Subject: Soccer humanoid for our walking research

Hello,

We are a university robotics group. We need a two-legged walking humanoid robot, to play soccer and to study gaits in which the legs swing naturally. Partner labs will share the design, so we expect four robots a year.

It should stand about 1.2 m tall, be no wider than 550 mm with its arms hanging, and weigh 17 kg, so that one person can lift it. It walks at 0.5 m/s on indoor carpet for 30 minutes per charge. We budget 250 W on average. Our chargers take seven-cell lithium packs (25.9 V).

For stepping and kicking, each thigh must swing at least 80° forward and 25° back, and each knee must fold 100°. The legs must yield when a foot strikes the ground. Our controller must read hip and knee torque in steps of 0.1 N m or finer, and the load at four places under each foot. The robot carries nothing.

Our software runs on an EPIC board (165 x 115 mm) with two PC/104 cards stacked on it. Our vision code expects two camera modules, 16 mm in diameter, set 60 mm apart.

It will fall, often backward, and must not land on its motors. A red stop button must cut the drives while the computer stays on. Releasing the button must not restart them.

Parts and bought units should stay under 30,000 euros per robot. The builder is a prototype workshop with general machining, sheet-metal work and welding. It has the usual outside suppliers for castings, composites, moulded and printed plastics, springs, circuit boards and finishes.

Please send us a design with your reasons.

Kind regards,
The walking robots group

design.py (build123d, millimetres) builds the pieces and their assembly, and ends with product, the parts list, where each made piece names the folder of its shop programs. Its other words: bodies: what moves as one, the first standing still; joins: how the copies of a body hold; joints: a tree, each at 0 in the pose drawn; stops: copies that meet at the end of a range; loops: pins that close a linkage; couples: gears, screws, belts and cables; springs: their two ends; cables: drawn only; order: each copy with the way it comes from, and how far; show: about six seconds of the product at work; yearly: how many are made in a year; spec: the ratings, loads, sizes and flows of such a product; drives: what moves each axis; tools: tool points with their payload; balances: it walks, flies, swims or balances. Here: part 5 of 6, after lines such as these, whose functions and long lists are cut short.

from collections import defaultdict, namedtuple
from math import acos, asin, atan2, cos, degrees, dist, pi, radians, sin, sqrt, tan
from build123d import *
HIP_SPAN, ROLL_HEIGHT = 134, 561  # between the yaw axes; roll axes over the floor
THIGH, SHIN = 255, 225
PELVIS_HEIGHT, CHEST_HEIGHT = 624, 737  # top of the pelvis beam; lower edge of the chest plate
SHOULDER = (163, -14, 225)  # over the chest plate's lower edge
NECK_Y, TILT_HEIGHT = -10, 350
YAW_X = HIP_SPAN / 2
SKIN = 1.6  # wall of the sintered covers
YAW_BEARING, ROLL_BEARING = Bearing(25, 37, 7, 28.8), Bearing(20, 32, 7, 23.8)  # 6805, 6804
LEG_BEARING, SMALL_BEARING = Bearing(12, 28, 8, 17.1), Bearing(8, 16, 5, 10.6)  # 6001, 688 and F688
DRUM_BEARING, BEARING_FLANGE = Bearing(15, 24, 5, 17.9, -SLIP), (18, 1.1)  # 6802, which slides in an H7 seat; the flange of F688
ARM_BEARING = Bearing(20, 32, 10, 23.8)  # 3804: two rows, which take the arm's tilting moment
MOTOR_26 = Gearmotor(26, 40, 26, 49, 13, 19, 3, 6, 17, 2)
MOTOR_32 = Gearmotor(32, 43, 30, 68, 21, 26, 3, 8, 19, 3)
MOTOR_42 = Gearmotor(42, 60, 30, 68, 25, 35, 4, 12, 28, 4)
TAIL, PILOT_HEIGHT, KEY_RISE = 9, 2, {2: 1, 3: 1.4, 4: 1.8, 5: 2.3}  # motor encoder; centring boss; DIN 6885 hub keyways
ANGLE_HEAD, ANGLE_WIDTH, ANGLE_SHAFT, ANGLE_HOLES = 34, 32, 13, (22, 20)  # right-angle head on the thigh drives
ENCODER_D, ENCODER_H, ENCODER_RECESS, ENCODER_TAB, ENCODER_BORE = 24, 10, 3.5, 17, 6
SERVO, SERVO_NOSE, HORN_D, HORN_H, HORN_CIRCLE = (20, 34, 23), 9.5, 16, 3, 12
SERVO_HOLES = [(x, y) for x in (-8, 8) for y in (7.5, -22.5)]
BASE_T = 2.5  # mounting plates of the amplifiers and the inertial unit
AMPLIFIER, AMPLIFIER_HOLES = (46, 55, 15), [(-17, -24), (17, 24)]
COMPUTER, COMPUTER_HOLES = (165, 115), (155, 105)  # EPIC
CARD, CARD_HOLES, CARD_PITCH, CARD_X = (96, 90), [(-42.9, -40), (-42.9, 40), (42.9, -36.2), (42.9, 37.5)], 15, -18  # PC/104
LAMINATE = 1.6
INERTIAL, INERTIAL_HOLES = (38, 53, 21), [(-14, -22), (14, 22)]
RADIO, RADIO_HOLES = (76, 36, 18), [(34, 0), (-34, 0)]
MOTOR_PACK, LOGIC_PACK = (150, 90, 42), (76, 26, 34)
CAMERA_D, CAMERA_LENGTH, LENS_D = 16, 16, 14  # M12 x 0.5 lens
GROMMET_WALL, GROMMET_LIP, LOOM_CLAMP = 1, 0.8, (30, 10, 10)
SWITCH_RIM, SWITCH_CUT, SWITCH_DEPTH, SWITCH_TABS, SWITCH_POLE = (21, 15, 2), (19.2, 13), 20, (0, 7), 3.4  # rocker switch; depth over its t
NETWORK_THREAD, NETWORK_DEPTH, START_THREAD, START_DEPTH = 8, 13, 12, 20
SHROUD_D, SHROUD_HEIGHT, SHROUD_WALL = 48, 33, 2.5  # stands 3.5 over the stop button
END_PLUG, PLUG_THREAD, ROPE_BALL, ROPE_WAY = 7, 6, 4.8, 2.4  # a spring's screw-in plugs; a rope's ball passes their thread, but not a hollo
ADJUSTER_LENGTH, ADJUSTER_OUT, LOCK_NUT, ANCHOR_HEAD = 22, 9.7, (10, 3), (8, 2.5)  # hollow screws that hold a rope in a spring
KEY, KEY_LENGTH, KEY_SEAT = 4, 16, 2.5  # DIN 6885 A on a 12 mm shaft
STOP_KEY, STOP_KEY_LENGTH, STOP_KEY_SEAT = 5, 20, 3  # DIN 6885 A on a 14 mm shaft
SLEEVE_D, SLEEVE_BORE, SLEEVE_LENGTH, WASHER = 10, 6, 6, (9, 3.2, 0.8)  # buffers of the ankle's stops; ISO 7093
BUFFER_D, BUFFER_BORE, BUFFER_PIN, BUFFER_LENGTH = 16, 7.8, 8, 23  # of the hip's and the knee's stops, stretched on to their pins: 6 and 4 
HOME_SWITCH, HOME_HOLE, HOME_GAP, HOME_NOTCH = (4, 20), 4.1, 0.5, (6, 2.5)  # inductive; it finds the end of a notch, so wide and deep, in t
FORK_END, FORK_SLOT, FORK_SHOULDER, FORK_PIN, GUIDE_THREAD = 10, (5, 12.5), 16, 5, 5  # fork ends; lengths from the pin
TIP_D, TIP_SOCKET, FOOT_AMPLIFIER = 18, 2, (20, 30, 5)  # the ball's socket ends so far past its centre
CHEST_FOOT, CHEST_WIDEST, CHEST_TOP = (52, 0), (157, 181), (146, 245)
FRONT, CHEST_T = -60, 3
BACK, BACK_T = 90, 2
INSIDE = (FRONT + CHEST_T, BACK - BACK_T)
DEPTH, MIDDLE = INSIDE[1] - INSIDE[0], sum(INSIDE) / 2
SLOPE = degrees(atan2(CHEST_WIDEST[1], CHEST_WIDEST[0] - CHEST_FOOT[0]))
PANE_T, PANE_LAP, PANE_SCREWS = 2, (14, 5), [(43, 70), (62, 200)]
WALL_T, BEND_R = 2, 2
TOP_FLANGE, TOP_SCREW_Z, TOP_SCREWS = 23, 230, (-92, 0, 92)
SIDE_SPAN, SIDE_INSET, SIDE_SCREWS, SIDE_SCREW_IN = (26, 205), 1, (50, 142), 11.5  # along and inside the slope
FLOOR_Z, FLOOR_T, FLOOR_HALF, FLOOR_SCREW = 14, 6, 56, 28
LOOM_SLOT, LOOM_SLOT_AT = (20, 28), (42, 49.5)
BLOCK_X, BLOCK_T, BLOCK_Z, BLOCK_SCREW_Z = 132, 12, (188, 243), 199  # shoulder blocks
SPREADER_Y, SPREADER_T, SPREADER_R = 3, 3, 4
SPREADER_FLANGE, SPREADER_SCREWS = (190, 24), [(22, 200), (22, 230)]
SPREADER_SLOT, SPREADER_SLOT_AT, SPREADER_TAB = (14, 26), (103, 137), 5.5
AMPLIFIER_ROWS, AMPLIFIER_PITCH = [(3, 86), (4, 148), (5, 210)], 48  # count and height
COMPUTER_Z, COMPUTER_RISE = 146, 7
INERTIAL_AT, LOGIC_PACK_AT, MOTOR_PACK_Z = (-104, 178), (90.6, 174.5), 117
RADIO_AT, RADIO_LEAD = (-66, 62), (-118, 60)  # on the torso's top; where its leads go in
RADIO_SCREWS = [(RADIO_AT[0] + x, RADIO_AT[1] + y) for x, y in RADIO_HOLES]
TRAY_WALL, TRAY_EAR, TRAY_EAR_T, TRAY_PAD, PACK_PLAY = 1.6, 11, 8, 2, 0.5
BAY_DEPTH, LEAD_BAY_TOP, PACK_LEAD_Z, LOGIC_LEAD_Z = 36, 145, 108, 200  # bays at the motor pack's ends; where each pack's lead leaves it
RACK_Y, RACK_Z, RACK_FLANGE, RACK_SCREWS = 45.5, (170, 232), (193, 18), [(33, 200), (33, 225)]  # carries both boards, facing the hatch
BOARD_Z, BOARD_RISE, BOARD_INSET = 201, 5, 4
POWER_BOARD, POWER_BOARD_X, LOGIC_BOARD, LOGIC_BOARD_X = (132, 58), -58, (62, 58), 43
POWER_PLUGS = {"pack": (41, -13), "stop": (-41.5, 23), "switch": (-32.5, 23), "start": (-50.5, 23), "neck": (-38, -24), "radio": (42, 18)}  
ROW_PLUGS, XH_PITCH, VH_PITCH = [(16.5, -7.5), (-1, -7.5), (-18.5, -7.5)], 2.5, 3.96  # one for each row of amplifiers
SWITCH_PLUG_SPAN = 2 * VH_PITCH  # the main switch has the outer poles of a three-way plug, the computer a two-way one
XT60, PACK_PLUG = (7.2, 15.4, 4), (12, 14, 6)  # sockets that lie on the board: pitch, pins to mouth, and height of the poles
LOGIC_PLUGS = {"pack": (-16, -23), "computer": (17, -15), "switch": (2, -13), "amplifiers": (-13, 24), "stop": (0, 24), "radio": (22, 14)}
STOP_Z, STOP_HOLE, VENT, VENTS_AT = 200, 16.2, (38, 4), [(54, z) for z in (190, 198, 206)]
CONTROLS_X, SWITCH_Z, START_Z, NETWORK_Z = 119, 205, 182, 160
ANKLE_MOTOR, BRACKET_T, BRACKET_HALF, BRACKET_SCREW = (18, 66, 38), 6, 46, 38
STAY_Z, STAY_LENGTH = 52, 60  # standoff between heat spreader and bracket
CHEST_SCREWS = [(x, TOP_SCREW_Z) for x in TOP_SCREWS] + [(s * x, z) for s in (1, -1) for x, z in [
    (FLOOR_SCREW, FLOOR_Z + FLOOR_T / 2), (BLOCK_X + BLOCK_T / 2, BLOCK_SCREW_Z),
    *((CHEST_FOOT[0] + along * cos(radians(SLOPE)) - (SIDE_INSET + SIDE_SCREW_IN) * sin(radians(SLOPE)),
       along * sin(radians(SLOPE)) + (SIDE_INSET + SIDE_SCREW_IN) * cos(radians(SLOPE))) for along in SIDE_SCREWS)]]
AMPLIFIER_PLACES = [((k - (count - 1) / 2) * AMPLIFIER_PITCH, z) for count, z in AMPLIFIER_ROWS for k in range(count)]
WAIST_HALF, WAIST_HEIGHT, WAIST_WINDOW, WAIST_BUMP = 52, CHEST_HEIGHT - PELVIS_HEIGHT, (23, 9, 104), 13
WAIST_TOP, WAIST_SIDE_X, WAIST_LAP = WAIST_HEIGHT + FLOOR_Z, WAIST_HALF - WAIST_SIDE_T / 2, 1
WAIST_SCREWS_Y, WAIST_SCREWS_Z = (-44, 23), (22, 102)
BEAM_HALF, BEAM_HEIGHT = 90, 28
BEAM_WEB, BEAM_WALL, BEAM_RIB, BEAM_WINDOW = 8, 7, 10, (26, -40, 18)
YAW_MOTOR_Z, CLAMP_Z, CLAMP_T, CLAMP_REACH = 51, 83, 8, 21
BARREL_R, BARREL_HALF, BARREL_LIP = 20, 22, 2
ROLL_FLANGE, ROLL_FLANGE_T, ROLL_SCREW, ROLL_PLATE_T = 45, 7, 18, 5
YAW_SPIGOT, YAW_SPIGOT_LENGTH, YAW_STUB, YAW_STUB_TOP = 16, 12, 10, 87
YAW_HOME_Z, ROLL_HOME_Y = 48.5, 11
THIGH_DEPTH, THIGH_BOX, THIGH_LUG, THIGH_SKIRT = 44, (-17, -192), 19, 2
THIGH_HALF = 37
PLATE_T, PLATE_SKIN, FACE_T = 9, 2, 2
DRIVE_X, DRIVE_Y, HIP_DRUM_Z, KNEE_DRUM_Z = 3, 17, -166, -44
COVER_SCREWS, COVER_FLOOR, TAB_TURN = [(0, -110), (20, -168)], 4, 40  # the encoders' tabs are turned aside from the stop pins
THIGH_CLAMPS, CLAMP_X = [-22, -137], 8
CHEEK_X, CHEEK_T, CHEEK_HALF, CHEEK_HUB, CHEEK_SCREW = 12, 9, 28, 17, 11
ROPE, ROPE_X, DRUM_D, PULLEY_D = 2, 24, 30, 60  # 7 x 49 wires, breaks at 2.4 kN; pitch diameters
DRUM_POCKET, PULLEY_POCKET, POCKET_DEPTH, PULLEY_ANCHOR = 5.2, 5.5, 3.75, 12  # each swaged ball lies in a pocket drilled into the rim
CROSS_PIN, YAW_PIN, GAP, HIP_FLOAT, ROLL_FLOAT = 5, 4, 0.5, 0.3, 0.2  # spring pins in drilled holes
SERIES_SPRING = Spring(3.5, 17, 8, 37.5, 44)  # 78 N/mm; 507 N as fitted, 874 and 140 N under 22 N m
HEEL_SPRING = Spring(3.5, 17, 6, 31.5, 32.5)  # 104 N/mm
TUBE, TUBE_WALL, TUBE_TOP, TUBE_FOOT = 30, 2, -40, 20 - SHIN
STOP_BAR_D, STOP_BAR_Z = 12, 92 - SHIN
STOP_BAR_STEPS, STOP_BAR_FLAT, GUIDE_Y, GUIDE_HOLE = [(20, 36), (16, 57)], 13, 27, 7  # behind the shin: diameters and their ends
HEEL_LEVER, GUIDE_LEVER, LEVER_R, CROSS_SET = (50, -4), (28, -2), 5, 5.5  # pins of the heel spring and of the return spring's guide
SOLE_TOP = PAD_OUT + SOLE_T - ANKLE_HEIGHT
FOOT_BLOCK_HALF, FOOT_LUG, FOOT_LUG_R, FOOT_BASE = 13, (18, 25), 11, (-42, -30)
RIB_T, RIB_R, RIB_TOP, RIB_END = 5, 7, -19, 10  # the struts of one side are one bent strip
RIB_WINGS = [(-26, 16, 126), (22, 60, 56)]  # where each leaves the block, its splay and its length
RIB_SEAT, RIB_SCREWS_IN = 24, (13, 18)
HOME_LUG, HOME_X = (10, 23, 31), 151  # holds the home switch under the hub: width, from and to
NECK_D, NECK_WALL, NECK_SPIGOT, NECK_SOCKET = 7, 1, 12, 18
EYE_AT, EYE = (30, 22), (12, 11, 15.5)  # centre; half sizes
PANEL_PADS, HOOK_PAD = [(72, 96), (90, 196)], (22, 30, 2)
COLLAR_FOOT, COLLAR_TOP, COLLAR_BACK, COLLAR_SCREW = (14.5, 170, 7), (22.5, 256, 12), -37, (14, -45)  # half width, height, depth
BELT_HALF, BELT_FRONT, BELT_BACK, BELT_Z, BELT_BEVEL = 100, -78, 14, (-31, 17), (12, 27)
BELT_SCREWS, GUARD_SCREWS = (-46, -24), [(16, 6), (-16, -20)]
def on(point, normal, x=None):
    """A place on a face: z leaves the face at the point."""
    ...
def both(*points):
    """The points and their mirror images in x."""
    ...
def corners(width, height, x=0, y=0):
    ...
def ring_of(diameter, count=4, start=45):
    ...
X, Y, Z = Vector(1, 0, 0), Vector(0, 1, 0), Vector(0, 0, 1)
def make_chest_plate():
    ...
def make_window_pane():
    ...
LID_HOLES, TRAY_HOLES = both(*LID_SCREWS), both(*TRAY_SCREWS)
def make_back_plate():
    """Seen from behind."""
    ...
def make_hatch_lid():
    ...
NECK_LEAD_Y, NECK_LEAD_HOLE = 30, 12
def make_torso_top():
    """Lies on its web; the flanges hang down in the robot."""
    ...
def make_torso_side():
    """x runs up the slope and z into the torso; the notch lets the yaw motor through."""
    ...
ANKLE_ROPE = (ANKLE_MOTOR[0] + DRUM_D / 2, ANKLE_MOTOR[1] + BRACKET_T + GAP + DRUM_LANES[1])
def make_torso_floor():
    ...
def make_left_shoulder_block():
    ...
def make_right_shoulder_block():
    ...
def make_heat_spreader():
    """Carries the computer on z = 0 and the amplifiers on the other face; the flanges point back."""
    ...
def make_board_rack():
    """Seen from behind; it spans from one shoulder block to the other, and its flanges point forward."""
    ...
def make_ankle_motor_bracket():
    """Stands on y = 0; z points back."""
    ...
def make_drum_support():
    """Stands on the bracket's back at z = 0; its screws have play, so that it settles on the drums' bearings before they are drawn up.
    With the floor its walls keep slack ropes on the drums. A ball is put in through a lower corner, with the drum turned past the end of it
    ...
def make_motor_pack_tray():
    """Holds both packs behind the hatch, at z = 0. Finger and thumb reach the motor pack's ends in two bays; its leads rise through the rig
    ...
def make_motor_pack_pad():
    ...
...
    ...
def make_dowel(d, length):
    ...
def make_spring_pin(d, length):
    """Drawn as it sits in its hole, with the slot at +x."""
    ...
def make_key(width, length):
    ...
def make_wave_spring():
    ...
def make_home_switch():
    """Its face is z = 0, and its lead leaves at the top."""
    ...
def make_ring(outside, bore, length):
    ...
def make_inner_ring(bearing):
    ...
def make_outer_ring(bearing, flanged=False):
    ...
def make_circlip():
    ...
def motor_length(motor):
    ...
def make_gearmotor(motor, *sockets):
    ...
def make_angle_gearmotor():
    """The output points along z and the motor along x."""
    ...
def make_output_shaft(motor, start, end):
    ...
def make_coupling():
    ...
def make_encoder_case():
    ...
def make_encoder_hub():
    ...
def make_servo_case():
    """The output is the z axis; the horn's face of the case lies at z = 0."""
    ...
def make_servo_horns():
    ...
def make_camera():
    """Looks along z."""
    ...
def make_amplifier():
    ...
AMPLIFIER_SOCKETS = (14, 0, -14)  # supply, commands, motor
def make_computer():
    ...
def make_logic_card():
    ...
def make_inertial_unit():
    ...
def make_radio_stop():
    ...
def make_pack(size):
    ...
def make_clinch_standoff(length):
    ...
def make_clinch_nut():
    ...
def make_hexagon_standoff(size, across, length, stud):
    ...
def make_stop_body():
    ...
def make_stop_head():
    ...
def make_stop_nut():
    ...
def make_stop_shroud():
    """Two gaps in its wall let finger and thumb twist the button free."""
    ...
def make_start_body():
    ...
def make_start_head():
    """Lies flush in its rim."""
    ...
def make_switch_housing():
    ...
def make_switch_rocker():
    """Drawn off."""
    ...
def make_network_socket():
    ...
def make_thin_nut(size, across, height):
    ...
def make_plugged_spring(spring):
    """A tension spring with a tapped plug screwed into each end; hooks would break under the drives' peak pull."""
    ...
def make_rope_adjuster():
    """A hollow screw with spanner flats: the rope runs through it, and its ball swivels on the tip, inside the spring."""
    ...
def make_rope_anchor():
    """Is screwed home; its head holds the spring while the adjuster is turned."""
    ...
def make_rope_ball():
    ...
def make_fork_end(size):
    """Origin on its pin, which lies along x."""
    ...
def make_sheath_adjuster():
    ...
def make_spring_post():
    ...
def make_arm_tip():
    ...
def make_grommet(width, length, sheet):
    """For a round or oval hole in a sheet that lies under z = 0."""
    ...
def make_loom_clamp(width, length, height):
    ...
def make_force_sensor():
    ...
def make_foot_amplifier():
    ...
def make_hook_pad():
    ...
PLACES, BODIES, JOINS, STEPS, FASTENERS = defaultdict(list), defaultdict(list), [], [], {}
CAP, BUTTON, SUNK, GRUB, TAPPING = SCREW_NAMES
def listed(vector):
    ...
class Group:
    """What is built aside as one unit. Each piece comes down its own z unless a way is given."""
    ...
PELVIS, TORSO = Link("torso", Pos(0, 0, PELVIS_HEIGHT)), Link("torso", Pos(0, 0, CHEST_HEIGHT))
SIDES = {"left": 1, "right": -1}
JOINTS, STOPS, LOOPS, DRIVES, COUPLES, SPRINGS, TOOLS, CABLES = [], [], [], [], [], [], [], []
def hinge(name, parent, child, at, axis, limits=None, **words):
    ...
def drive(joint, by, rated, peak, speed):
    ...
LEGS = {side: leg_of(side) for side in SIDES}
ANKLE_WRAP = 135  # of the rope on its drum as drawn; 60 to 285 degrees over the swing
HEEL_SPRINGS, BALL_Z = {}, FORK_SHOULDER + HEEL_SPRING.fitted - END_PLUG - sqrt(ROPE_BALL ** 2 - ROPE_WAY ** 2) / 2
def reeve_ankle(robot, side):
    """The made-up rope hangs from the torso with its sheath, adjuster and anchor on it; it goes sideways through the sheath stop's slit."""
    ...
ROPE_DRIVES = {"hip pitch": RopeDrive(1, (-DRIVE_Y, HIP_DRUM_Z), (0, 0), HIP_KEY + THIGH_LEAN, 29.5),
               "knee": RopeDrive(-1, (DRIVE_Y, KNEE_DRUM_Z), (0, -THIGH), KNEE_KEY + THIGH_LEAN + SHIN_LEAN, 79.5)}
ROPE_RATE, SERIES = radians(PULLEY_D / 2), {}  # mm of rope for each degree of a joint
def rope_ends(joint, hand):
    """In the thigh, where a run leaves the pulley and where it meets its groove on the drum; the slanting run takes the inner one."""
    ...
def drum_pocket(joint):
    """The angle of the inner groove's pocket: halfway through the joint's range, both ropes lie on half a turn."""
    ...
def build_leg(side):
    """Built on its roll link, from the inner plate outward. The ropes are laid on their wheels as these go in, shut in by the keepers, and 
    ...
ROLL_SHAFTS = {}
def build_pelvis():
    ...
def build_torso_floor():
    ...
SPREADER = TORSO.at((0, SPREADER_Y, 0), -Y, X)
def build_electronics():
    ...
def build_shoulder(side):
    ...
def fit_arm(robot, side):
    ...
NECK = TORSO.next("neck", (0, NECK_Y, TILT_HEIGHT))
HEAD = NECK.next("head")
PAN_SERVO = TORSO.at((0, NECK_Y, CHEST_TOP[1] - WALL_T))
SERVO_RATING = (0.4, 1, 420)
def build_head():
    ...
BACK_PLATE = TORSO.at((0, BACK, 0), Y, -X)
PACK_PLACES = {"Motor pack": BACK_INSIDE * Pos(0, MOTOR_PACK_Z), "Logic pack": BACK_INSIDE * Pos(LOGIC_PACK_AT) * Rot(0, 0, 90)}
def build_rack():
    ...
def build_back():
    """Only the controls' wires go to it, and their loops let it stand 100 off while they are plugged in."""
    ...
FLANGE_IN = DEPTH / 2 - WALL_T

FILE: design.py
def build_robot():
    robot = Group("robot", "torso")
    robot.add(build_pelvis())
    robot.add(build_torso_floor(), Z, 60)
    robot.screws(CAP, 4, 12, [TORSO.at(p) for y in WAIST_SCREWS_Y for p in both((WAIST_SIDE_X, y, FLOOR_Z + FLOOR_T))])
    robot.add(build_electronics(), Z, 60)
    robot.screws(CAP, 4, 10, [SPREADER * Pos(0, STAY_Z)])
    for side, s in SIDES.items():
        robot.add(build_shoulder(side), s * X, 140)
        robot.screws(SUNK, 3, 16, [TORSO.sided(s).at((BLOCK_X + BLOCK_T, *p), X) for p in SPREADER_SCREWS])
    robot.add(build_rack(), Y, 60)
    robot.screws(SUNK, 3, 16, [TORSO.sided(s).at((BLOCK_X + BLOCK_T, *p), X) for s in SIDES.values() for p in RACK_SCREWS])

    top, chest = Group("torso top", "torso"), Group("chest", "torso")
    sheet = top.put("Torso top", TORSO.at((0, MIDDLE, CHEST_TOP[1]), -Z, -X))
    top.clinch_nuts([TORSO.at((x, MIDDLE - k * FLANGE_IN, TOP_SCREW_Z), k * Y) for x in TOP_SCREWS for k in (1, -1)]
                    + [TORSO.at((*p, CHEST_TOP[1] - WALL_T), -Z) for p in both(COLLAR_SCREW) + RADIO_SCREWS], sheet)
    top.put("Round grommet", TORSO.at((0, NECK_LEAD_Y, CHEST_TOP[1])), travel=15)
    top.put("Round grommet", TORSO.at((*RADIO_LEAD, CHEST_TOP[1])), travel=15)
    top.put("Radio stop", TORSO.at((*RADIO_AT, CHEST_TOP[1])), travel=30)
    top.screws(BUTTON, 3, 6, [TORSO.at((*p, CHEST_TOP[1] + BASE_T)) for p in RADIO_SCREWS])
    by = top.unit(["Neck servo case", "Neck servo horns"], PAN_SERVO, [None, "neck"], -Z, 30)
    top.screws(CAP, 2, 6, [PAN_SERVO * Pos(*p, WALL_T) for p in SERVO_HOLES])
    hub_place = TORSO.at((0, NECK_Y, NECK_FOOT))
    hub = top.put("Neck hub", hub_place, travel=20, body="neck")
    top.screws(CAP, 2, 5, [hub_place * Pos(p) for p in ring_of(HORN_CIRCLE)], "neck")
    hinge("neck pan", "torso", "neck", NECK.point(), Z, (-90, 90))
    drive("neck pan", by, *SERVO_RATING)
    plate = chest.put("Chest plate", TORSO.at((0, FRONT, 0), -Y, X))
    pane = TORSO.at((0, INSIDE[0] + PANE_T, 0), Y, -X)
    chest.put("Window pane", pane, travel=20)
    chest.screws(BUTTON, 3, 5, [pane * Pos(p) for p in both(*PANE_SCREWS)])
    robot.add(chest, -Y, 40)
    robot.add(top, Z, 60)
    for side, s in SIDES.items():
        up, inward = Vector(cos(radians(SLOPE)), 0, sin(radians(SLOPE))), Vector(-sin(radians(SLOPE)), 0, cos(radians(SLOPE)))
        wall, place = Group(f"{side} torso side", "torso"), TORSO.sided(s).at(Vector(CHEST_FOOT[0], MIDDLE, 0) + inward * SIDE_INSET, inward, up)
        wall.clinch_nuts([place * on((x, -k * FLANGE_IN, SIDE_SCREW_IN), k * Y) for x in SIDE_SCREWS for k in (1, -1)], wall.put("Torso side", place))
        robot.add(wall, s * X, 80)
    robot.screws(SUNK, 3, 8, [TORSO.at((x, FRONT, z), -Y) for x, z in CHEST_SCREWS])
    robot.add(build_back(), Y, 80)
    robot.screws(BUTTON, 3, 6, [BACK_PLATE * Pos(p) for p in CHEST_SCREWS])
    hatch = Group("hatch", "torso")
    lid = hatch.put("Hatch lid", BACK_PLATE * Pos(0, 0, BACK_T))
    for piece, place in PACK_PLACES.items():
        robot.put(piece, place * Pos(0, 0, TRAY_PAD), Y, 60)
        hatch.put(f"{piece} pad", place * Pos(0, 0, -BACK_T), travel=20, glue=lid)
    robot.add(hatch, Y, 20)
    robot.screws(BUTTON, 3, 6, [BACK_PLATE * Pos(*p, BACK_T) for p in LID_HOLES])

    for side, s in SIDES.items():
        link = LEGS[side].link
        leg, hub_of_leg = build_leg(side)
        robot.add(leg, link.way(-Y), 60)
        robot.spring_pin(CROSS_PIN, 2 * BARREL_R, link.at((0, ROLL_PIN_Y, -GAP), -Z, X), [hub_of_leg, ROLL_SHAFTS[side]], link.body)
        reeve_ankle(robot, side)

    head, post = build_head()
    robot.add(head, Z, 30)
    robot.dowel(2, 8, hub_place * on((0, 0, NECK_SPIGOT / 2), Y), [hub, post], "neck")

    for side, s in SIDES.items():
        thigh = LEGS[side].thigh
        cover = Group(f"{side} thigh cover", thigh.body)
        cover.put(f"{side.title()} knee cap", thigh.at(), thigh.way(-Y), 50, glue=cover.put(f"{side.title()} thigh cover", thigh.at()))
        robot.add(cover, thigh.way(-Y), 180)
        robot.screws(BUTTON, 2.5, 6, [thigh.at((k * (THIGH_HALF + COVER_FLOOR), y, z), k * X) for y, z in COVER_SCREWS for k in (1, -1)], thigh.body, 20)
    belt = Group("belt", "torso")
    belt.put("Belt", PELVIS.at())
    belt.put("Hip guard", PELVIS.at(), -Y, 40)
    belt.screws(TAPPING, 2.9, 9.5, [PELVIS.at((x, BELT_FRONT + SKIN, z), Y) for x, z in GUARD_SCREWS])
    robot.add(belt, -Y, 110)
    robot.screws(BUTTON, 3, 8, [PELVIS.at((s * (BEAM_HALF + 2), y, -BEAM_WEB / 2), s * X) for y in BELT_SCREWS for s in (1, -1)])
    for side, s in SIDES.items():
        fit_arm(robot, side)
        pads = [robot.put("Hook and loop pad", TORSO.at((s * x, FRONT, z), -Y, X), travel=20, glue=plate) for x, z in PANEL_PADS]
        robot.put(f"{side.title()} chest panel", TORSO.at((0, FRONT - HOOK_PAD[2], 0)), -Y, 30, glue=pads)  # the pads stick to both, and part in the middle
    robot.put("Collar", TORSO.at(), -Y, 40)
    robot.screws(BUTTON, 3, 8, [TORSO.at(p) for p in both((*COLLAR_SCREW, CHEST_TOP[1] + 3))])
    return STEPS + robot.steps


ORDER = build_robot()


# ================================================================ Ropes and cables

STEEL_ROPE, SHEATH, MOTOR_LEAD, SIGNAL = (ROPE, "steel"), (5, "#3a3c3d plastic"), (4, "#2a2b2c rubber"), (2.5, "#55585a plastic")
LOGIC_LEAD, THIN_LEAD, NETWORK_LEAD, FILM_LEAD = (3, "red rubber"), (2, "#55585a plastic"), (3, "#2c4f9a plastic"), (0.9, "#55585a plastic")

PACK_CORE, TRUNK_CORE, TAP_CORE, POLES = 5, 3.8, 2.4, {1: "red rubber", -1: "black rubber"}  # single cores of 6, 4 and 1.5 mm2
SWITCH_WIRE, SERVO_WIRES = (2, "red rubber"), {-1: (1.1, "black plastic"), 0: (1.1, "red plastic"), 1: (1.1, "yellow plastic")}
BEND = 3.3  # radius of a cable's corners, in diameters


def run(link, *points, by=(0, 0, 0)):
    """Corners of a cable on one link; by moves them all aside, for the strands of a loom."""
    return [(link, Vector(p) + Vector(by)) for p in points]


def via(link, point, way, by=(0, 0, 0)):
    """A point that a cable passes, and which way it runs there; between points on two links it hangs in a free loop."""
    return [(link, Vector(point) + Vector(by), way)]


def cable(kind, stations):
    (d, finish), points, through = kind, [link.point(p) for link, p, *_ in stations], []
    for k, ((link, _, *way), point) in enumerate(zip(stations, points)):
        ways = [link.way(way[0])] if way else [(b - a).normalized() for a, b in zip(points[max(k - 1, 0):], points[max(k, 1):k + 2])]
        reach = BEND * d * tan(radians(ways[0].get_angle(ways[-1])) / 2)
        through += [[link.body, listed(point + v * reach * s), listed(v)] for v, s in zip(ways, (-1, 1))]
    CABLES.append({"d": d, "finish": finish, "through": through})


def wound(link, wheel, start, centre, axis, sweep):
    """A rope that meets a wheel at start and lies on it for sweep degrees, up to its ball."""
    count, stations = int(abs(sweep) // 40) + 1, []
    for k in range(count + 1):
        radius = (Vector(start) - Vector(centre)).rotate(Axis((0, 0, 0), axis), sweep * k / count)
        stations += via(wheel if k == count else link, Vector(centre) + radius, axis.cross(radius) * sweep)
    return stations


def reeve_thigh(side, joint):
    """Four ropes; the adjusters are screwed in until both springs have their fitted length, and locked."""
    leg, name = LEGS[side], f"{side} {joint}"
    k, drum, pulley, key, _ = ROPE_DRIVES[joint]
    for hand in (1, -1):
        (a, b), spring, turn = rope_ends(joint, hand), SERIES[name, hand], k * hand
        sweep = turn * (key - degrees(atan2(a.Z - pulley[1], a.Y - pulley[0]))) % 360 - PULLEY_ANCHOR
        cable(STEEL_ROPE, run(spring, (0, 0, -ADJUSTER_OUT)) + wound(leg.thigh, leg.thigh.next((leg.shin if k < 0 else leg.link).body), a, (a.X, *pulley), X, turn * sweep))
        sweep = -turn * (drum_pocket(joint) + 180 * (hand != k) - degrees(atan2(b.Z - drum[1], b.Y - drum[0]))) % 360
        cable(STEEL_ROPE, run(spring, (0, 0, SERIES_SPRING.fitted + ANCHOR_HEAD[1])) + wound(leg.thigh, leg.thigh.next(f"{name} drum"), b, (b.X, *drum), X, -turn * sweep))


LANE_Y, TRUNK_Y, BUS_Y = (SPREADER_Y + SPREADER_T + AMPLIFIER[2] + out for out in (14, 19, -2.5))
THIGH_LANE, SHIN_LANE = THIGH_DEPTH + FACE_T + 4, TUBE / 2 + 2.5


def from_amplifier(torso, row, x, *corners):
    """Out of the motor socket of the amplifier at x in that row, and down behind the others."""
    z = AMPLIFIER_ROWS[row][1] + AMPLIFIER_SOCKETS[2]
    return run(torso, (x, BUS_Y + 2.5, z), (x, LANE_Y, z), *corners)


def to_amplifier(torso, row, x, *corners):
    """A home switch's lead, up in front of the motor leads and into the command socket of the amplifier at x in that row."""
    z = AMPLIFIER_ROWS[row][1]
    return run(torso, *corners, (x, LANE_Y - 4, z), (x, BUS_Y + 2.5, z))


def over_hip(side, lane, x, y=0):
    """Out of the floor, in a free loop behind the hip that is long enough for its full swing, and into the clamp on the thigh's upper edge."""
    torso, thigh = TORSO.sided(SIDES[side]), LEGS[side].thigh
    return (via(torso, (*lane, FLOOR_Z - 14), -Z) + via(torso, (lane[0] + 10, lane[1] + 32, FLOOR_Z - 52), LOOP_OUT)
            + via(thigh, (x, THIGH_LANE + y + 28, THIGH_CLAMPS[0] + 36), LOOP_IN) + via(thigh, (x, THIGH_LANE + y, THIGH_CLAMPS[0] + 5), -Z))


LOOP_OUT, LOOP_IN = (0.3, 1, -0.05), (0, -1, 0.05)
SHEATH_BOW = (113, 154, -60), (0.25, -0.35, -0.9)  # no clamp holds the ankle's sheath: it stands in one free bow behind the thigh, long enough for the straight leg raised forward


def over_knee(side, x):
    """From the lower clamp in a loop to the shin, to whose stiles the leads are tied; the ties are left off."""
    leg = LEGS[side]
    return (via(leg.thigh, (x, THIGH_LANE, THIGH_CLAMPS[1] - 5), -Z) + via(leg.thigh, (x, THIGH_LANE + 7, THIGH_CLAMPS[1] - 19), (0, 1, -0.75))
            + via(leg.shin, (x, SHIN_LANE + 10, TUBE_TOP), (0, -1, -0.6)))


def wire_leg(side):
    s, leg = SIDES[side], LEGS[side]
    torso, thigh, shin, foot = TORSO.sided(s), leg.thigh, leg.shin, leg.foot
    ankle, (slot_x, slot_y), tail = shin.next(shin.body, (0, 0, -SHIN)), LOOM_SLOT_AT, motor_length(MOTOR_32) - TAIL / 2

    for joint in ROPE_DRIVES:
        reeve_thigh(side, joint)
    (spring, ball), heel, top = HEEL_SPRINGS[side], HEEL_LEVER[0], STOP_BAR_Z + STOP_BAR_FLAT / 2
    sheath = (run(torso, (*ANKLE_ROPE, FLOOR_Z - 5)) + via(torso, (*ANKLE_ROPE, FLOOR_Z - 12), -Z) + via(thigh, *SHEATH_BOW)
              + via(shin, (0, heel, top + 12), -Z) + run(shin, (0, heel, top + 5)))
    cable(SHEATH, sheath)
    drum = wound(torso, torso.next(f"{side} ankle pitch drum"), (*ANKLE_ROPE, ANKLE_MOTOR[2]), (ANKLE_MOTOR[0], ANKLE_ROPE[1], ANKLE_MOTOR[2]), Y, -ANKLE_WRAP)
    cable(STEEL_ROPE, [(link, p, -way) for link, p, way in reversed(drum)] + sheath + via(shin, (0, heel, STOP_BAR_Z), -Z)
          + via(spring, (0, 0, FORK_SHOULDER + HEEL_SPRING.fitted + ANCHOR_HEAD[1]), -Z) + via(ball, (0, 0, ROPE_BALL / 2), -Z))

    yaw_tail = YAW_MOTOR_Z + motor_length(MOTOR_26) - TAIL / 2 - WAIST_HEIGHT
    cable(MOTOR_LEAD, from_amplifier(torso, 1, 76, (76, LANE_Y, 90), (YAW_X - 3, LANE_Y, yaw_tail), (YAW_X - 3, MOTOR_26.can / 2, yaw_tail)))
    cable(MOTOR_LEAD, from_amplifier(torso, 0, 48, (48, LANE_Y, ANKLE_MOTOR[2]), (48, ANKLE_MOTOR[1] - tail, ANKLE_MOTOR[2]), (ANKLE_MOTOR[0] + MOTOR_32.can / 2, ANKLE_MOTOR[1] - tail, ANKLE_MOTOR[2])))
    lane, roll_tail = (slot_x - 4.5, slot_y - 3), BARREL_HALF + ROLL_PLATE_T + motor_length(MOTOR_42) - TAIL / 2
    cable(MOTOR_LEAD, from_amplifier(torso, 1 - s, 6, *([(6, LANE_Y, 100)] if s < 0 else []), (lane[0], LANE_Y, 62), (*lane, 40))
          + via(torso, (*lane, FLOOR_Z - 14), -Z) + via(leg.block, (0, 50, 46), (0, -0.15, -1)) + via(leg.block, (0, 68, 30), Y) + run(leg.block, (0, roll_tail, 30), (0, roll_tail, MOTOR_42.can / 2)))
    lane, knee_tail = (slot_x + 4.5, slot_y - 3), KNEE_DRUM_Z - ANGLE_HEAD / 2 - tail
    cable(MOTOR_LEAD, from_amplifier(torso, 2, 54, (54, LANE_Y, 66), (*lane, 44)) + over_hip(side, lane, -DRIVE_X, 1)
          + run(thigh, (-DRIVE_X, THIGH_LANE + 1, knee_tail), (-DRIVE_X, DRIVE_Y + MOTOR_32.can / 2, knee_tail)))
    lane = (slot_x, slot_y - 6)
    cable(MOTOR_LEAD, from_amplifier(torso, 1, 30, (lane[0], LANE_Y, 66), (*lane, 44)) + over_hip(side, lane, 0)[:2] + via(thigh, (-10, 78, -12), (0, -1, 0.1))
          + via(thigh, (-10, THIGH_DEPTH + 6, -12), -Y) + via(thigh, (DRIVE_X, 22, -12), -Y) + run(thigh, (DRIVE_X, -DRIVE_Y, -12), (DRIVE_X, -DRIVE_Y, HIP_DRUM_Z + ANGLE_HEAD / 2 + motor_length(MOTOR_32))))

    lane, start, z = (slot_x + 5, slot_y + 2), HOME_GAP + HOME_SWITCH[1], ROLL_HEIGHT + YAW_HOME_Z - CHEST_HEIGHT
    cable(THIN_LEAD, run(torso, (YAW_X, YAW_SPIGOT / 2 + start, z), (YAW_X, 39, z), (YAW_X - 8, 39, -40), (*lane, -10))
          + to_amplifier(torso, 1, 70, (*lane, 40), (58, LANE_Y - 4, 62), (70, LANE_Y - 4, 90)))
    lane, z = (slot_x - 5, slot_y + 2), -ROLL_BEARING.bore / 2 - start
    cable(THIN_LEAD, run(leg.block, (0, ROLL_HOME_Y, z), (0, ROLL_HOME_Y, z - 7.5), (0, 24, z - 7.5), (-24, 36, -24), (-24, 36, 12)) + via(leg.block, (-5, 48, 46), (0.2, 0.2, 1))
          + via(torso, (*lane, FLOOR_Z - 14), Z) + to_amplifier(torso, 1 - s, 0, (*lane, 42), (28, LANE_Y - 4, 62), *([(12, LANE_Y - 4, 100), (12, LANE_Y - 4, 190)] if s < 0 else [])))

    header, rim = s * CARD_X + 42.5, ENCODER_D / 2
    ends = [(13, 2, via(thigh, (30, 78, -6), -Y) + run(thigh, (30, 58, -6), (THIGH_HALF + 4, 44, -2), (THIGH_HALF + 4, 24, 0), (THIGH_HALF + 4, rim, 0))),
            (CLAMP_X + 3, 4, run(thigh, (CLAMP_X + 3, THIGH_LANE, THIGH_BOX[1] - 8), (CHEEK_X + CHEEK_T + 5, 26, -THIGH), (CHEEK_X + CHEEK_T + 5, rim, -THIGH))),
            (CLAMP_X - 1, 4, over_knee(side, CLAMP_X - 1) + run(ankle, (12, SHIN_LANE, 165), (12, SHIN_LANE, 35), (TUBE / 2 + 5, 23, 0), (TUBE / 2 + 5, rim, 0))),
            (CLAMP_X - 5, 4, over_knee(side, CLAMP_X - 5) + run(ankle, (0, SHIN_LANE + 1, 169), (-13, SHIN_LANE, 148)) + via(ankle, (-13, SHIN_LANE, 62), -Z) + via(ankle, (-14, SHIN_LANE + 5, 48), (-0.1, 1, -0.9))
             + via(foot, (-12, 42, FOOT_BASE[0] + 4), (0.3, -1, -0.55)) + run(foot, (-5, 26, FOOT_BASE[0] - 2.5), (-5, FOOT_AMPLIFIER[1] / 2, FOOT_BASE[0] - 2.5)))]
    for (a, b), (x, shared, end) in zip(corners(3, 3), ends):
        lane = (slot_x + a, slot_y + 6 + b)
        cable(SIGNAL, run(torso, (header + a, b - 45, COMPUTER_Z - 32)) + run(torso, (header, -45, 92), (57, -45, 62), (57, -45, 46), (57, slot_y + 6, 46), by=(a, b, a + b))
              + run(torso, (*lane, 26)) + over_hip(side, lane, x)[:shared] + end)

    for x, y in LEAD_HOLES:  # up through the frame, and along the strut's lower edge
        wing, under = RIB_WINGS[y > 0], FOOT_BASE[0] - 2.5
        cable(FILM_LEAD, run(foot.sided(1 if x > 0 else -1), (abs(x), y, SENSOR_TOP), (abs(x), y, SOLE_TOP + 2), (*wing_point(wing, wing[2] - RIB_SEAT - 4, RIB_T + 1), SOLE_TOP + 2),
                             (*wing_point(wing, 10, RIB_T + 1), under), (FOOT_BLOCK_HALF + RIB_T + 1, wing[0] / 2, under), (FOOT_AMPLIFIER[0] / 2, wing[0] / 2, under)))


BOARD_Y, LOFT_Z = RACK_Y + BOARD_RISE + LAMINATE, 239.5  # the boards' faces; the lane over them
POWER = {name: (POWER_BOARD_X - x, BOARD_Z + z) for name, (x, z) in POWER_PLUGS.items()}
LOGIC = {name: (LOGIC_BOARD_X - x, BOARD_Z + z) for name, (x, z) in LOGIC_PLUGS.items()}


def down_to(plug, aside, y, z=LOFT_Z):
    """From the lane over the boards into a pin of a socket."""
    x = plug[0] + aside
    return [(x, y, z), (x, y, plug[1]), (x, BOARD_Y, plug[1])]


def wire_motor_rail():
    for k, finish in POLES.items():
        (pitch, mouth, rise), end = PACK_PLUG, -MOTOR_PACK[0] / 2
        x, z, y = POWER["pack"][0] - k * pitch / 2, POWER["pack"][1] - mouth, BOARD_Y + rise
        cable((PACK_CORE, finish), run(TORSO, (end, y + 3 - 3 * k, PACK_LEAD_Z), (end - 9.8, y + 3 - 3 * k, PACK_LEAD_Z),
                                       (x, y + 3 - 3 * k, PACK_LEAD_Z + (end - 9.8 - x) * tan(radians(SLOPE))), (x, y, z - 20), (x, y, z)))  # is unplugged, and comes out with the pack
        pitch, mouth, rise = XT60
        for row, ((count, height), (x, z)) in enumerate(zip(AMPLIFIER_ROWS, ROW_PLUGS)):  # over the rack to a trunk along each row, with a crimped splice for the tap to each amplifier
            x, lane = POWER_BOARD_X - x + k * pitch / 2, height + AMPLIFIER_SOCKETS[0] + 2 * k
            taps, down = [at for at, level_of_row in AMPLIFIER_PLACES if level_of_row == height], (-113, -104, 0)[row] + 2 * k
            feed = [[(down, TRUNK_Y, 150 + k), (down + 29, TRUNK_Y, lane), (taps[0], TRUNK_Y, lane)], [(down, TRUNK_Y, lane), (taps[0], TRUNK_Y, lane)], [(down, TRUNK_Y, lane)]][row]
            cable((TRUNK_CORE, finish), run(TORSO, (x, BOARD_Y + rise, BOARD_Z + z + mouth), (x, BOARD_Y + rise, LOFT_Z), (down, TRUNK_Y, LOFT_Z), *feed))
            for ends in zip(taps, taps[1:]):
                cable((TRUNK_CORE, finish), run(TORSO, *[(at, TRUNK_Y, lane) for at in ends]))
            for at in taps:
                cable((TAP_CORE, finish), run(TORSO, (at, TRUNK_Y, lane), (at, BUS_Y + 2.5, lane)))


def wire_controls():
    """All run in the lane over the boards."""
    for k, tab in zip((-1, 1), SWITCH_TABS):  # the switch has a pole for each board
        for x, plug, pitch, y in ((CONTROLS_X - SWITCH_POLE, LOGIC["switch"], SWITCH_PLUG_SPAN, 74), (CONTROLS_X + SWITCH_POLE, POWER["switch"], XH_PITCH, 70)):
            cable(SWITCH_WIRE, run(TORSO, (x, BACK - SWITCH_DEPTH, SWITCH_Z + tab), (x, 62 + k, SWITCH_Z + tab), (x, 62 + k, LOFT_Z + k), *down_to(plug, k * pitch / 2, y + k, LOFT_Z + k)))
        x, z = CONTROLS_X + 9 + k, START_Z + 2.5 * k
        cable(SWITCH_WIRE, run(TORSO, (CONTROLS_X, BACK - START_DEPTH, z), (CONTROLS_X, 61 + k, z), (x, 61 + k, z + 14), (x, 59 + k, LOFT_Z + k), *down_to(POWER["start"], k * XH_PITCH / 2, 66 + k, LOFT_Z + k)))
        for s, plug in ((-1, POWER["stop"]), (1, LOGIC["stop"])):  # the stop button has a contact for each board; the wires are soldered across its tabs
            x, z, y = 4 * s, STOP_Z + 4 * k, BACK + SHROUD_WALL - 32.5 + 1.1 * k
            far = plug[0] + 52 * s
            cable(SWITCH_WIRE, run(TORSO, (x, y, z), (x + 7 * s * (1 - k), y, LOFT_Z - 3 + k), (far, y + 3, LOFT_Z - 3 + k), (far, 80, LOFT_Z + k), *down_to(plug, k * XH_PITCH / 2, 80, LOFT_Z + k)))
    for k, plug in ((-1, POWER["radio"]), (1, LOGIC["radio"])):  # the radio stop, too, has a contact for each board; its leads pass under the others
        x, y, lane, low, high = RADIO_LEAD[0] - 1.5 * k, RADIO_LEAD[1], 76.25 + 1.25 * k, LOFT_Z - 4.5, CHEST_TOP[1] + 9.5 + 2 * k
        cable(THIN_LEAD, run(TORSO, (RADIO_AT[0] + 8 - RADIO[0] / 2, y, high), (x, y, high), (x, y, low), (x, lane, low), *down_to(plug, 0, lane, low)))


def wire_torso():
    (slot_x, slot_z), sockets = SPREADER_SLOT_AT, COMPUTER[0] / 2

    def through_slot(x, z, front, back):
        return [(slot_x + x, front, slot_z + z), (slot_x + x, back, slot_z + z)]

    for (x0, z0), (x1, z1) in zip(AMPLIFIER_PLACES, AMPLIFIER_PLACES[1:]):  # the command bus
        if z0 == z1:
            cable(THIN_LEAD, run(TORSO, (x0 + 11, BUS_Y, z0), (x1 - 11, BUS_Y, z1)))
    for s, rows in ((1, AMPLIFIER_ROWS[:2]), (-1, AMPLIFIER_ROWS[1:])):
        (x0, z0), (x1, z1) = (((count - 1) / 2 * AMPLIFIER_PITCH + 11, z) for count, z in rows)
        cable(THIN_LEAD, run(TORSO.sided(s), (x0, BUS_Y, z0), (x0 + 10, BUS_Y + 4, z0), (x1 + 10, BUS_Y + 4, z1 - 30), (x1 + 10, BUS_Y + 4, z1), (x1, BUS_Y, z1)))
    z = AMPLIFIER_ROWS[0][1]
    cable(THIN_LEAD, run(TORSO.sided(-1), (47 - CARD_X, -27, slot_z - 6), *through_slot(-2, -6, -27, BUS_Y), (75, BUS_Y, z), (AMPLIFIER_PITCH + 11, BUS_Y, z)))
    for s in (1, -1):
        x, (_, y, z) = BLOCK_X - motor_length(MOTOR_32) + TAIL / 2, SHOULDER
        cable(MOTOR_LEAD, from_amplifier(TORSO.sided(s), 2, slot_x + 2, *through_slot(2, 6, LANE_Y, -44), (slot_x + 2, -44, z), (x, -44, z), (x, y - MOTOR_32.can / 2, z)))
        z -= HUB_RADIUS + HOME_GAP + HOME_SWITCH[1]
        under, edge = BLOCK_Z[0] - 3.5, BLOCK_X - 3.5
        cable(THIN_LEAD, to_amplifier(TORSO.sided(s), 2, 98, (HOME_X, y, z), (HOME_X, y, under), (edge, y, under), (edge, LANE_Y - 4, under), (edge - 14, LANE_Y - 4, AMPLIFIER_ROWS[2][1])))
    (x, z), end, top = LOGIC["pack"], 2 * AMPLIFIER_PITCH + 11, AMPLIFIER_ROWS[2][1]
    cable(LOGIC_LEAD, run(TORSO, (LOGIC_PACK_AT[0] - LOGIC_PACK[1] / 2, 80, LOGIC_LEAD_Z), (x, 80, LOGIC_LEAD_Z), (x, 80, z), (x, BOARD_Y, z)))  # is unplugged, and comes out with the pack
    cable(LOGIC_LEAD, run(TORSO, (sockets, -12, slot_z - 5), *through_slot(-2, -5, -12, LANE_Y + 1), (slot_x - 2, LANE_Y + 1, LOFT_Z), (LOGIC["computer"][0], LANE_Y + 1, LOFT_Z), *down_to(LOGIC["computer"], 0, 76)))
    cable(THIN_LEAD, run(TORSO, (end, BUS_Y, top), (end + 12, BUS_Y, top), (end + 12, BUS_Y + 5, LOFT_Z), (end + 12, 46, LOFT_Z), *down_to(LOGIC["amplifiers"], 0, 66)))
    cable(NETWORK_LEAD, run(TORSO, (CONTROLS_X, BACK - NETWORK_DEPTH, NETWORK_Z), (CONTROLS_X, 54, NETWORK_Z), (129, 54, 185), (129, 54, 226), (108.5, 48.5, 226), (108.5, 48.5, 160),
                            *through_slot(2, -0.5, 46, -15), (sockets, -15, slot_z + 9)))
    cable(THIN_LEAD, run(TORSO, (INERTIAL_AT[0], SPREADER_Y - INERTIAL[2], 190), (INERTIAL_AT[0], -34, 190), (-92, -34, 207), (92, -34, 207), (92, -12, 182), (sockets, -12, 182)))

    top, pan = CHEST_TOP[1], NECK_Y + SERVO_NOSE
    snout = (0, SERVO[0] / 2, SERVO_NOSE - SERVO[1] + 1.5)

    def up_neck(x):
        return via(TORSO, (x, NECK_LEAD_Y, top + 2), Z) + via(TORSO, (x, NECK_LEAD_Y + 8, top + 11), (0, 1, 0.1)) + via(NECK, (x, 30, -40), (0, -1, -0.1))

    def from_neck_plug(k, front):
        """From a pin of the power board's plug, forward over rack and heat spreader."""
        return [*down_to(POWER["neck"], k * XH_PITCH, 74, top - 3.7)[::-1], (POWER["neck"][0] + k * XH_PITCH, front, top - 3.7)]

    x, header = POWER["neck"][0], (CARD_X - 47, -27, COMPUTER_Z + 24)
    cable(SERVO_WIRES[1], run(TORSO, *from_neck_plug(-1, -34), (x - XH_PITCH, -34, 204), (-74, -27, 196), (-74, *header[1:]), header))  # tells the logic card whether the drives have power
    feeds = {-1: [*from_neck_plug(0, -41), (x, -41, 232)], 0: [*from_neck_plug(1, -39), (x + XH_PITCH, -39, 233)], 1: [(CARD_X - 42.5, -45, COMPUTER_Z + 32), (CARD_X - 42.5, -47, 234)]}
    for k, wire in SERVO_WIRES.items():  # ground and 12 V from the power board, and data from the logic card: to the pan servo, and on to the tilt servo
        x = k * wire[0]
        cable(wire, run(TORSO, *feeds[k], (-x, *feeds[k][-1][1:]), (-x, pan - SERVO[1], feeds[k][-1][2])))
        cable(wire, run(TORSO, (x, pan, top - 4), (x, NECK_LEAD_Y, top - 4)) + up_neck(x) + run(NECK, (0, 21, -34), (0, 21, snout[2]), snout, by=(x, 0, 0)))
    for s in (1, -1):
        y, z = NECK_LEAD_Y + 1.5 * s, 1 + 1.5 * s
        cable(THIN_LEAD, run(TORSO, (sockets, -12, slot_z + z), *through_slot(-2.5, z, -12, y), (slot_x + 10, y, 170), (slot_x + 10, y, 232), (3 * s, y, 232)) + up_neck(3 * s)
              + via(NECK, (6 * s, 22, -22), (0.3 * s, 0.5, 1)) + via(HEAD, (EYE_AT[0] * s, 2 + CAMERA_LENGTH / 2, EYE_AT[1]), -Y))


for side in SIDES:
    wire_leg(side)
wire_motor_rail()
wire_controls()
wire_torso()


def copies(piece, shape):
    return [place * shape for place in PLACES[piece]]


if __name__ == "__main__":
    assembly = Compound(children=[
        *copies("Chest plate", make_chest_plate()),  # Chest plate
        *copies("Window pane", make_window_pane()),  # Window pane
        *copies("Back plate", make_back_plate()),  # Back plate
        *copies("Hatch lid", make_hatch_lid()),  # Hatch lid
        *copies("Torso top", make_torso_top()),  # Torso top
        *copies("Torso side", make_torso_side()),  # Torso side
        *copies("Torso floor", make_torso_floor()),  # Torso floor
        *copies("Left shoulder block", make_left_shoulder_block()),  # Left shoulder block
        *copies("Right shoulder block", make_right_shoulder_block()),  # Right shoulder block
        *copies("Heat spreader", make_heat_spreader()),  # Heat spreader
        *copies("Ankle motor bracket", make_ankle_motor_bracket()),  # Ankle motor bracket
        *copies("Drum support", make_drum_support()),  # Drum support
        *copies("Motor pack tray", make_motor_pack_tray()),  # Motor pack tray
        *copies("Board rack", make_board_rack()),  # Board rack
        *copies("Motor pack pad", make_motor_pack_pad()),  # Motor pack pad
        *copies("Logic pack pad", make_logic_pack_pad()),  # Logic pack pad
        *copies("Power board", make_power_board()),  # Power board
        *copies("Logic supply board", make_logic_supply_board()),  # Logic supply board
        *copies("Waist front", make_waist_front()),  # Waist front
        *copies("Waist truss", make_waist_truss()),  # Waist truss
        *copies("Waist side", make_waist_side()),  # Waist side
        *copies("Yaw motor clamp", make_yaw_motor_clamp()),  # Yaw motor clamp
        *copies("Yaw motor plate", make_yaw_motor_plate()),  # Yaw motor plate
        *copies("Pelvis beam", make_pelvis_beam()),  # Pelvis beam
        *copies("Lower brace", make_lower_brace()),  # Lower brace
        *copies("Pelvis stirrup", make_pelvis_stirrup()),  # Pelvis stirrup
        *copies("Pelvis strut", make_pelvis_strut()),  # Pelvis strut
        *copies("Hip block", make_hip_block()),  # Hip block
        *copies("Yaw shaft", make_yaw_shaft()),  # Yaw shaft
        *copies("Yaw pivot", make_yaw_pivot()),  # Yaw pivot
        *copies("Roll shaft", make_roll_shaft()),  # Roll shaft
        *copies("Roll spacer", make_roll_spacer()),  # Roll spacer
        *copies("Roll motor plate", make_roll_motor_plate()),  # Roll motor plate
        *copies("Left roll link", make_left_roll_link()),  # Left roll link
        *copies("Right roll link", make_right_roll_link()),  # Right roll link
        *copies("Hip shaft", make_hip_shaft()),  # Hip shaft
        *copies("Knee shaft", make_knee_shaft()),  # Knee shaft
        *copies("Joint pulley", make_joint_pulley()),  # Joint pulley
        *copies("Knee pulley", make_knee_pulley()),  # Knee pulley
        *copies("Rope drum", make_rope_drum()),  # Rope drum
        *copies("Drum keeper", make_drum_keeper()),  # Drum keeper
        *copies("Hip rope keeper", make_hip_rope_keeper()),  # Hip rope keeper
        *copies("Knee rope keeper", make_knee_rope_keeper()),  # Knee rope keeper
        *copies("Hip stop lever", make_hip_stop_lever()),  # Hip stop lever
        *copies("Left outer thigh plate", make_left_outer_thigh_plate()),  # Left outer thigh plate
        *copies("Right inner thigh plate", make_right_inner_thigh_plate()),  # Right inner thigh plate
        *copies("Right outer thigh plate", make_right_outer_thigh_plate()),  # Right outer thigh plate
        *copies("Left inner thigh plate", make_left_inner_thigh_plate()),  # Left inner thigh plate
        *copies("Thigh face", make_thigh_face()),  # Thigh face
        *copies("Drive bridge", make_drive_bridge()),  # Drive bridge
        *copies("Thigh floor", make_thigh_floor()),  # Thigh floor
        *copies("Knee cheek", make_knee_cheek()),  # Knee cheek
        *copies("Knee head", make_knee_head()),  # Knee head
        *copies("Left shin tube", make_left_shin_tube()),  # Left shin tube
        *copies("Right shin tube", make_right_shin_tube()),  # Right shin tube
        *copies("Sheath stop", make_sheath_stop()),  # Sheath stop
        *copies("Spring guide", make_spring_guide()),  # Spring guide
        *copies("Ankle fork", make_ankle_fork()),  # Ankle fork
        *copies("Ankle cross", make_ankle_cross()),  # Ankle cross
        *copies("Ankle pitch pin", make_ankle_pitch_pin()),  # Ankle pitch pin
        *copies("Ankle roll pin", make_ankle_roll_pin()),  # Ankle roll pin
        *copies("Ankle pitch spacer", make_ankle_pitch_spacer()),  # Ankle pitch spacer
        *copies("Ankle roll spacer", make_ankle_roll_spacer()),  # Ankle roll spacer
        *copies("Foot block", make_foot_block()),  # Foot block
        *copies("Left foot struts", make_left_foot_struts()),  # Left foot struts
        *copies("Right foot struts", make_right_foot_struts()),  # Right foot struts
        *copies("Foot frame", make_foot_frame()),  # Foot frame
        *copies("Foot bar", make_foot_bar()),  # Foot bar
        *copies("Foot pad", make_foot_pad()),  # Foot pad
        *copies("Roll buffer", make_roll_buffer()),  # Roll buffer
        *copies("Shoulder hub", make_shoulder_hub()),  # Shoulder hub
        *copies("Shoulder link", make_shoulder_link()),  # Shoulder link
        *copies("Upper arm", make_upper_arm()),  # Upper arm
        *copies("Forearm", make_forearm()),  # Forearm
        *copies("Elbow knuckle", make_elbow_knuckle()),  # Elbow knuckle
        *copies("Neck hub", make_neck_hub()),  # Neck hub
        *copies("Neck post", make_neck_post()),  # Neck post
        *copies("Snout", make_snout()),  # Snout
        *copies("Camera bar", make_camera_bar()),  # Camera bar
        *copies("Ear", make_ear()),  # Ear
        *copies("Left chest panel", make_left_chest_panel()),  # Left chest panel
        *copies("Right chest panel", make_right_chest_panel()),  # Right chest panel
        *copies("Collar", make_collar()),  # Collar
        *copies("Left arm cover", make_left_arm_cover()),  # Left arm cover
        *copies("Right arm cover", make_right_arm_cover()),  # Right arm cover
        *copies("Belt", make_belt()),  # Belt
        *copies("Hip guard", make_hip_guard()),  # Hip guard
        *copies("Tail guard", make_tail_guard()),  # Tail guard

        *copies("Left thigh cover", make_left_thigh_cover()),  # Left thigh cover
        *copies("Right thigh cover", make_right_thigh_cover()),  # Right thigh cover
        *copies("Left knee cap", make_left_knee_cap()),  # Left knee cap
        *copies("Right knee cap", make_right_knee_cap()),  # Right knee cap
        *copies("Return spring", make_return_spring()),  # Return spring
        *copies("Roll spring", make_roll_spring()),  # Roll spring
        *copies("Bearing 6802 inner ring", make_inner_ring(DRUM_BEARING)),  # Bearing 6802 inner ring
        *copies("Bearing 3804 inner ring", make_inner_ring(ARM_BEARING)),  # Bearing 3804 inner ring
        *copies("Bearing 6804 inner ring", make_inner_ring(ROLL_BEARING)),  # Bearing 6804 inner ring
        *copies("Bearing 6805 inner ring", make_inner_ring(YAW_BEARING)),  # Bearing 6805 inner ring
        *copies("Bearing 688 inner ring", make_inner_ring(SMALL_BEARING)),  # Bearing 688 inner ring
        *copies("Bearing 6001 inner ring", make_inner_ring(LEG_BEARING)),  # Bearing 6001 inner ring
        *copies("Bearing F688 inner ring", make_inner_ring(SMALL_BEARING)),  # Bearing F688 inner ring
        *copies("Bearing 6802 outer ring", make_outer_ring(DRUM_BEARING)),  # Bearing 6802 outer ring
        *copies("Bearing 3804 outer ring", make_outer_ring(ARM_BEARING)),  # Bearing 3804 outer ring
        *copies("Bearing 6804 outer ring", make_outer_ring(ROLL_BEARING)),  # Bearing 6804 outer ring
        *copies("Bearing 6805 outer ring", make_outer_ring(YAW_BEARING)),  # Bearing 6805 outer ring
        *copies("Bearing 688 outer ring", make_outer_ring(SMALL_BEARING)),  # Bearing 688 outer ring
        *copies("Bearing 6001 outer ring", make_outer_ring(LEG_BEARING)),  # Bearing 6001 outer ring
        *copies("Bearing F688 outer ring", make_outer_ring(SMALL_BEARING, flanged=True)),  # Bearing F688 outer ring
        *copies("Circlip 8", make_circlip()),  # Circlip 8
        *copies("Ankle gearmotor", make_gearmotor(MOTOR_32, 0)),  # Ankle gearmotor
        *copies("Roll gearmotor", make_gearmotor(MOTOR_42, 0)),  # Roll gearmotor
        *copies("Shoulder gearmotor", make_gearmotor(MOTOR_32, 90, -90)),  # Shoulder gearmotor
        *copies("Yaw gearmotor", make_gearmotor(MOTOR_26, 90, -90)),  # Yaw gearmotor
        *copies("Thigh gearmotor", make_angle_gearmotor()),  # Thigh gearmotor
        *copies("Ankle gearmotor output", make_output_shaft(MOTOR_32, 7, MOTOR_32.shaft_length)),  # Ankle gearmotor output
        *copies("Roll gearmotor output", make_output_shaft(MOTOR_42, 4, MOTOR_42.shaft_length)),  # Roll gearmotor output
        *copies("Shoulder gearmotor output", make_output_shaft(MOTOR_32, 6, MOTOR_32.shaft_length)),  # Shoulder gearmotor output
        *copies("Thigh gearmotor output", make_output_shaft(MOTOR_32, 1, ANGLE_SHAFT)),  # Thigh gearmotor output
        *copies("Yaw gearmotor output", make_output_shaft(MOTOR_26, 6, MOTOR_26.shaft_length)),  # Yaw gearmotor output
        *copies("Yaw coupling", make_coupling()),  # Yaw coupling
        *copies("Joint encoder case", make_encoder_case()),  # Joint encoder case
        *copies("Joint encoder hub", make_encoder_hub()),  # Joint encoder hub
        *copies("Neck servo case", make_servo_case()),  # Neck servo case
        *copies("Neck servo horns", make_servo_horns()),  # Neck servo horns
        *copies("Camera", make_camera()),  # Camera
        *copies("Amplifier", make_amplifier()),  # Amplifier
        *copies("Computer", make_computer()),  # Computer
        *copies("Logic card", make_logic_card()),  # Logic card
        *copies("Inertial unit", make_inertial_unit()),  # Inertial unit
        *copies("Radio stop", make_radio_stop()),  # Radio stop
        *copies("Logic pack", make_pack(LOGIC_PACK)),  # Logic pack
        *copies("Motor pack", make_pack(MOTOR_PACK)),  # Motor pack
        *copies("Long clinch standoff", make_clinch_standoff(SPREADER_T + COMPUTER_RISE)),  # Long clinch standoff
        *copies("Short clinch standoff", make_clinch_standoff(SPREADER_T + BOARD_RISE)),  # Short clinch standoff
        *copies("Clinch nut", make_clinch_nut()),  # Clinch nut
        *copies("Card standoff", make_hexagon_standoff(3, 5.5, CARD_PITCH, 6)),  # Card standoff
        *copies("Stay", make_hexagon_standoff(4, 7, STAY_LENGTH, 0)),  # Stay
        *copies("Stop button body", make_stop_body()),  # Stop button body
        *copies("Stop button head", make_stop_head()),  # Stop button head
        *copies("Stop button nut", make_stop_nut()),  # Stop button nut
        *copies("Stop shroud", make_stop_shroud()),  # Stop shroud
        *copies("Start button body", make_start_body()),  # Start button body
        *copies("Start button head", make_start_head()),  # Start button head
        *copies("Start button nut", make_ring(15, START_THREAD, 3)),  # Start button nut
        *copies("Main switch housing", make_switch_housing()),  # Main switch housing
        *copies("Main switch rocker", make_switch_rocker()),  # Main switch rocker
        *copies("Network socket", make_network_socket()),  # Network socket
        *copies("Socket nut", make_thin_nut(NETWORK_THREAD, 13, 4)),  # Socket nut
        *copies("Heel spring", make_plugged_spring(HEEL_SPRING)),  # Heel spring
        *copies("Series spring", make_plugged_spring(SERIES_SPRING)),  # Series spring
        *copies("Rope adjuster", make_rope_adjuster()),  # Rope adjuster
        *copies("Lock nut", make_thin_nut(PLUG_THREAD, *LOCK_NUT)),  # Lock nut
        *copies("Rope anchor", make_rope_anchor()),  # Rope anchor
        *copies("Rope ball", make_rope_ball()),  # Rope ball
        *copies("Heel fork", make_fork_end(PLUG_THREAD)),  # Heel fork
        *copies("Guide fork", make_fork_end(GUIDE_THREAD)),  # Guide fork
        *copies("Stop sleeve", make_ring(SLEEVE_D, SLEEVE_BORE, SLEEVE_LENGTH)),  # Stop sleeve
        *copies("Large washer M3", make_ring(*WASHER)),  # Large washer M3
        *copies("Key 4x4x16", make_key(KEY, KEY_LENGTH)),  # Key 4x4x16
        *copies("Key 5x5x20", make_key(STOP_KEY, STOP_KEY_LENGTH)),  # Key 5x5x20
        *copies("Stop buffer", make_ring(BUFFER_D, BUFFER_BORE, BUFFER_LENGTH)),  # Stop buffer
        *copies("Wave spring", make_wave_spring()),  # Wave spring
        *copies("Home switch", make_home_switch()),  # Home switch
        *copies("Sheath adjuster", make_sheath_adjuster()),  # Sheath adjuster
        *copies("Spring post", make_spring_post()),  # Spring post
        *copies("Arm tip", make_arm_tip()),  # Arm tip
        *copies("Floor grommet", make_grommet(*LOOM_SLOT, FLOOR_T)),  # Floor grommet
        *copies("Oval grommet", make_grommet(*SPREADER_SLOT, SPREADER_T)),  # Oval grommet
        *copies("Round grommet", make_grommet(NECK_LEAD_HOLE, NECK_LEAD_HOLE, WALL_T)),  # Round grommet
        *copies("Loom clamp", make_loom_clamp(*LOOM_CLAMP)),  # Loom clamp
        *copies("Force sensor", make_force_sensor()),  # Force sensor
        *copies("Foot amplifier", make_foot_amplifier()),  # Foot amplifier
        *copies("Hook and loop pad", make_hook_pad()),  # Hook and loop pad
        *copies("Button screw M2.5x6", make_screw(BUTTON, 2.5, 6)),  # Button screw M2.5x6
        *copies("Button screw M3x12", make_screw(BUTTON, 3, 12)),  # Button screw M3x12
        *copies("Button screw M3x5", make_screw(BUTTON, 3, 5)),  # Button screw M3x5
        *copies("Button screw M3x6", make_screw(BUTTON, 3, 6)),  # Button screw M3x6
        *copies("Button screw M3x8", make_screw(BUTTON, 3, 8)),  # Button screw M3x8
        *copies("Button screw M4x10", make_screw(BUTTON, 4, 10)),  # Button screw M4x10
        *copies("Button screw M4x12", make_screw(BUTTON, 4, 12)),  # Button screw M4x12
        *copies("Button screw M4x14", make_screw(BUTTON, 4, 14)),  # Button screw M4x14
        *copies("Button screw M4x20", make_screw(BUTTON, 4, 20)),  # Button screw M4x20
        *copies("Cap screw M2x4", make_screw(CAP, 2, 4)),  # Cap screw M2x4
        *copies("Cap screw M2x5", make_screw(CAP, 2, 5)),  # Cap screw M2x5
        *copies("Cap screw M2x6", make_screw(CAP, 2, 6)),  # Cap screw M2x6
        *copies("Cap screw M3x14", make_screw(CAP, 3, 14)),  # Cap screw M3x14
        *copies("Cap screw M3x5", make_screw(CAP, 3, 5)),  # Cap screw M3x5
        *copies("Cap screw M3x6", make_screw(CAP, 3, 6)),  # Cap screw M3x6
        *copies("Cap screw M4x10", make_screw(CAP, 4, 10)),  # Cap screw M4x10
        *copies("Cap screw M4x12", make_screw(CAP, 4, 12)),  # Cap screw M4x12
        *copies("Cap screw M4x14", make_screw(CAP, 4, 14)),  # Cap screw M4x14
        *copies("Cap screw M4x16", make_screw(CAP, 4, 16)),  # Cap screw M4x16
        *copies("Countersunk screw M3x10", make_screw(SUNK, 3, 10)),  # Countersunk screw M3x10
        *copies("Countersunk screw M3x16", make_screw(SUNK, 3, 16)),  # Countersunk screw M3x16
        *copies("Countersunk screw M3x8", make_screw(SUNK, 3, 8)),  # Countersunk screw M3x8
        *copies("Countersunk screw M4x10", make_screw(SUNK, 4, 10)),  # Countersunk screw M4x10
        *copies("Countersunk screw M4x12", make_screw(SUNK, 4, 12)),  # Countersunk screw M4x12
        *copies("Countersunk screw M4x14", make_screw(SUNK, 4, 14)),  # Countersunk screw M4x14
        *copies("Countersunk screw M4x16", make_screw(SUNK, 4, 16)),  # Countersunk screw M4x16
        *copies("Dowel 2x16", make_dowel(2, 16)),  # Dowel 2x16
        *copies("Dowel 2x8", make_dowel(2, 8)),  # Dowel 2x8
        *copies("Dowel 3x12", make_dowel(3, 12)),  # Dowel 3x12
        *copies("Dowel 3x14", make_dowel(3, 14)),  # Dowel 3x14
        *copies("Dowel 3x16", make_dowel(3, 16)),  # Dowel 3x16
        *copies("Dowel 5x10", make_dowel(5, 10)),  # Dowel 5x10
        *copies("Dowel 8x32", make_dowel(8, 32)),  # Dowel 8x32
        *copies("Spring pin 5x16", make_spring_pin(5, 16)),  # Spring pin 5x16
        *copies("Spring pin 4x18", make_spring_pin(4, 18)),  # Spring pin 4x18
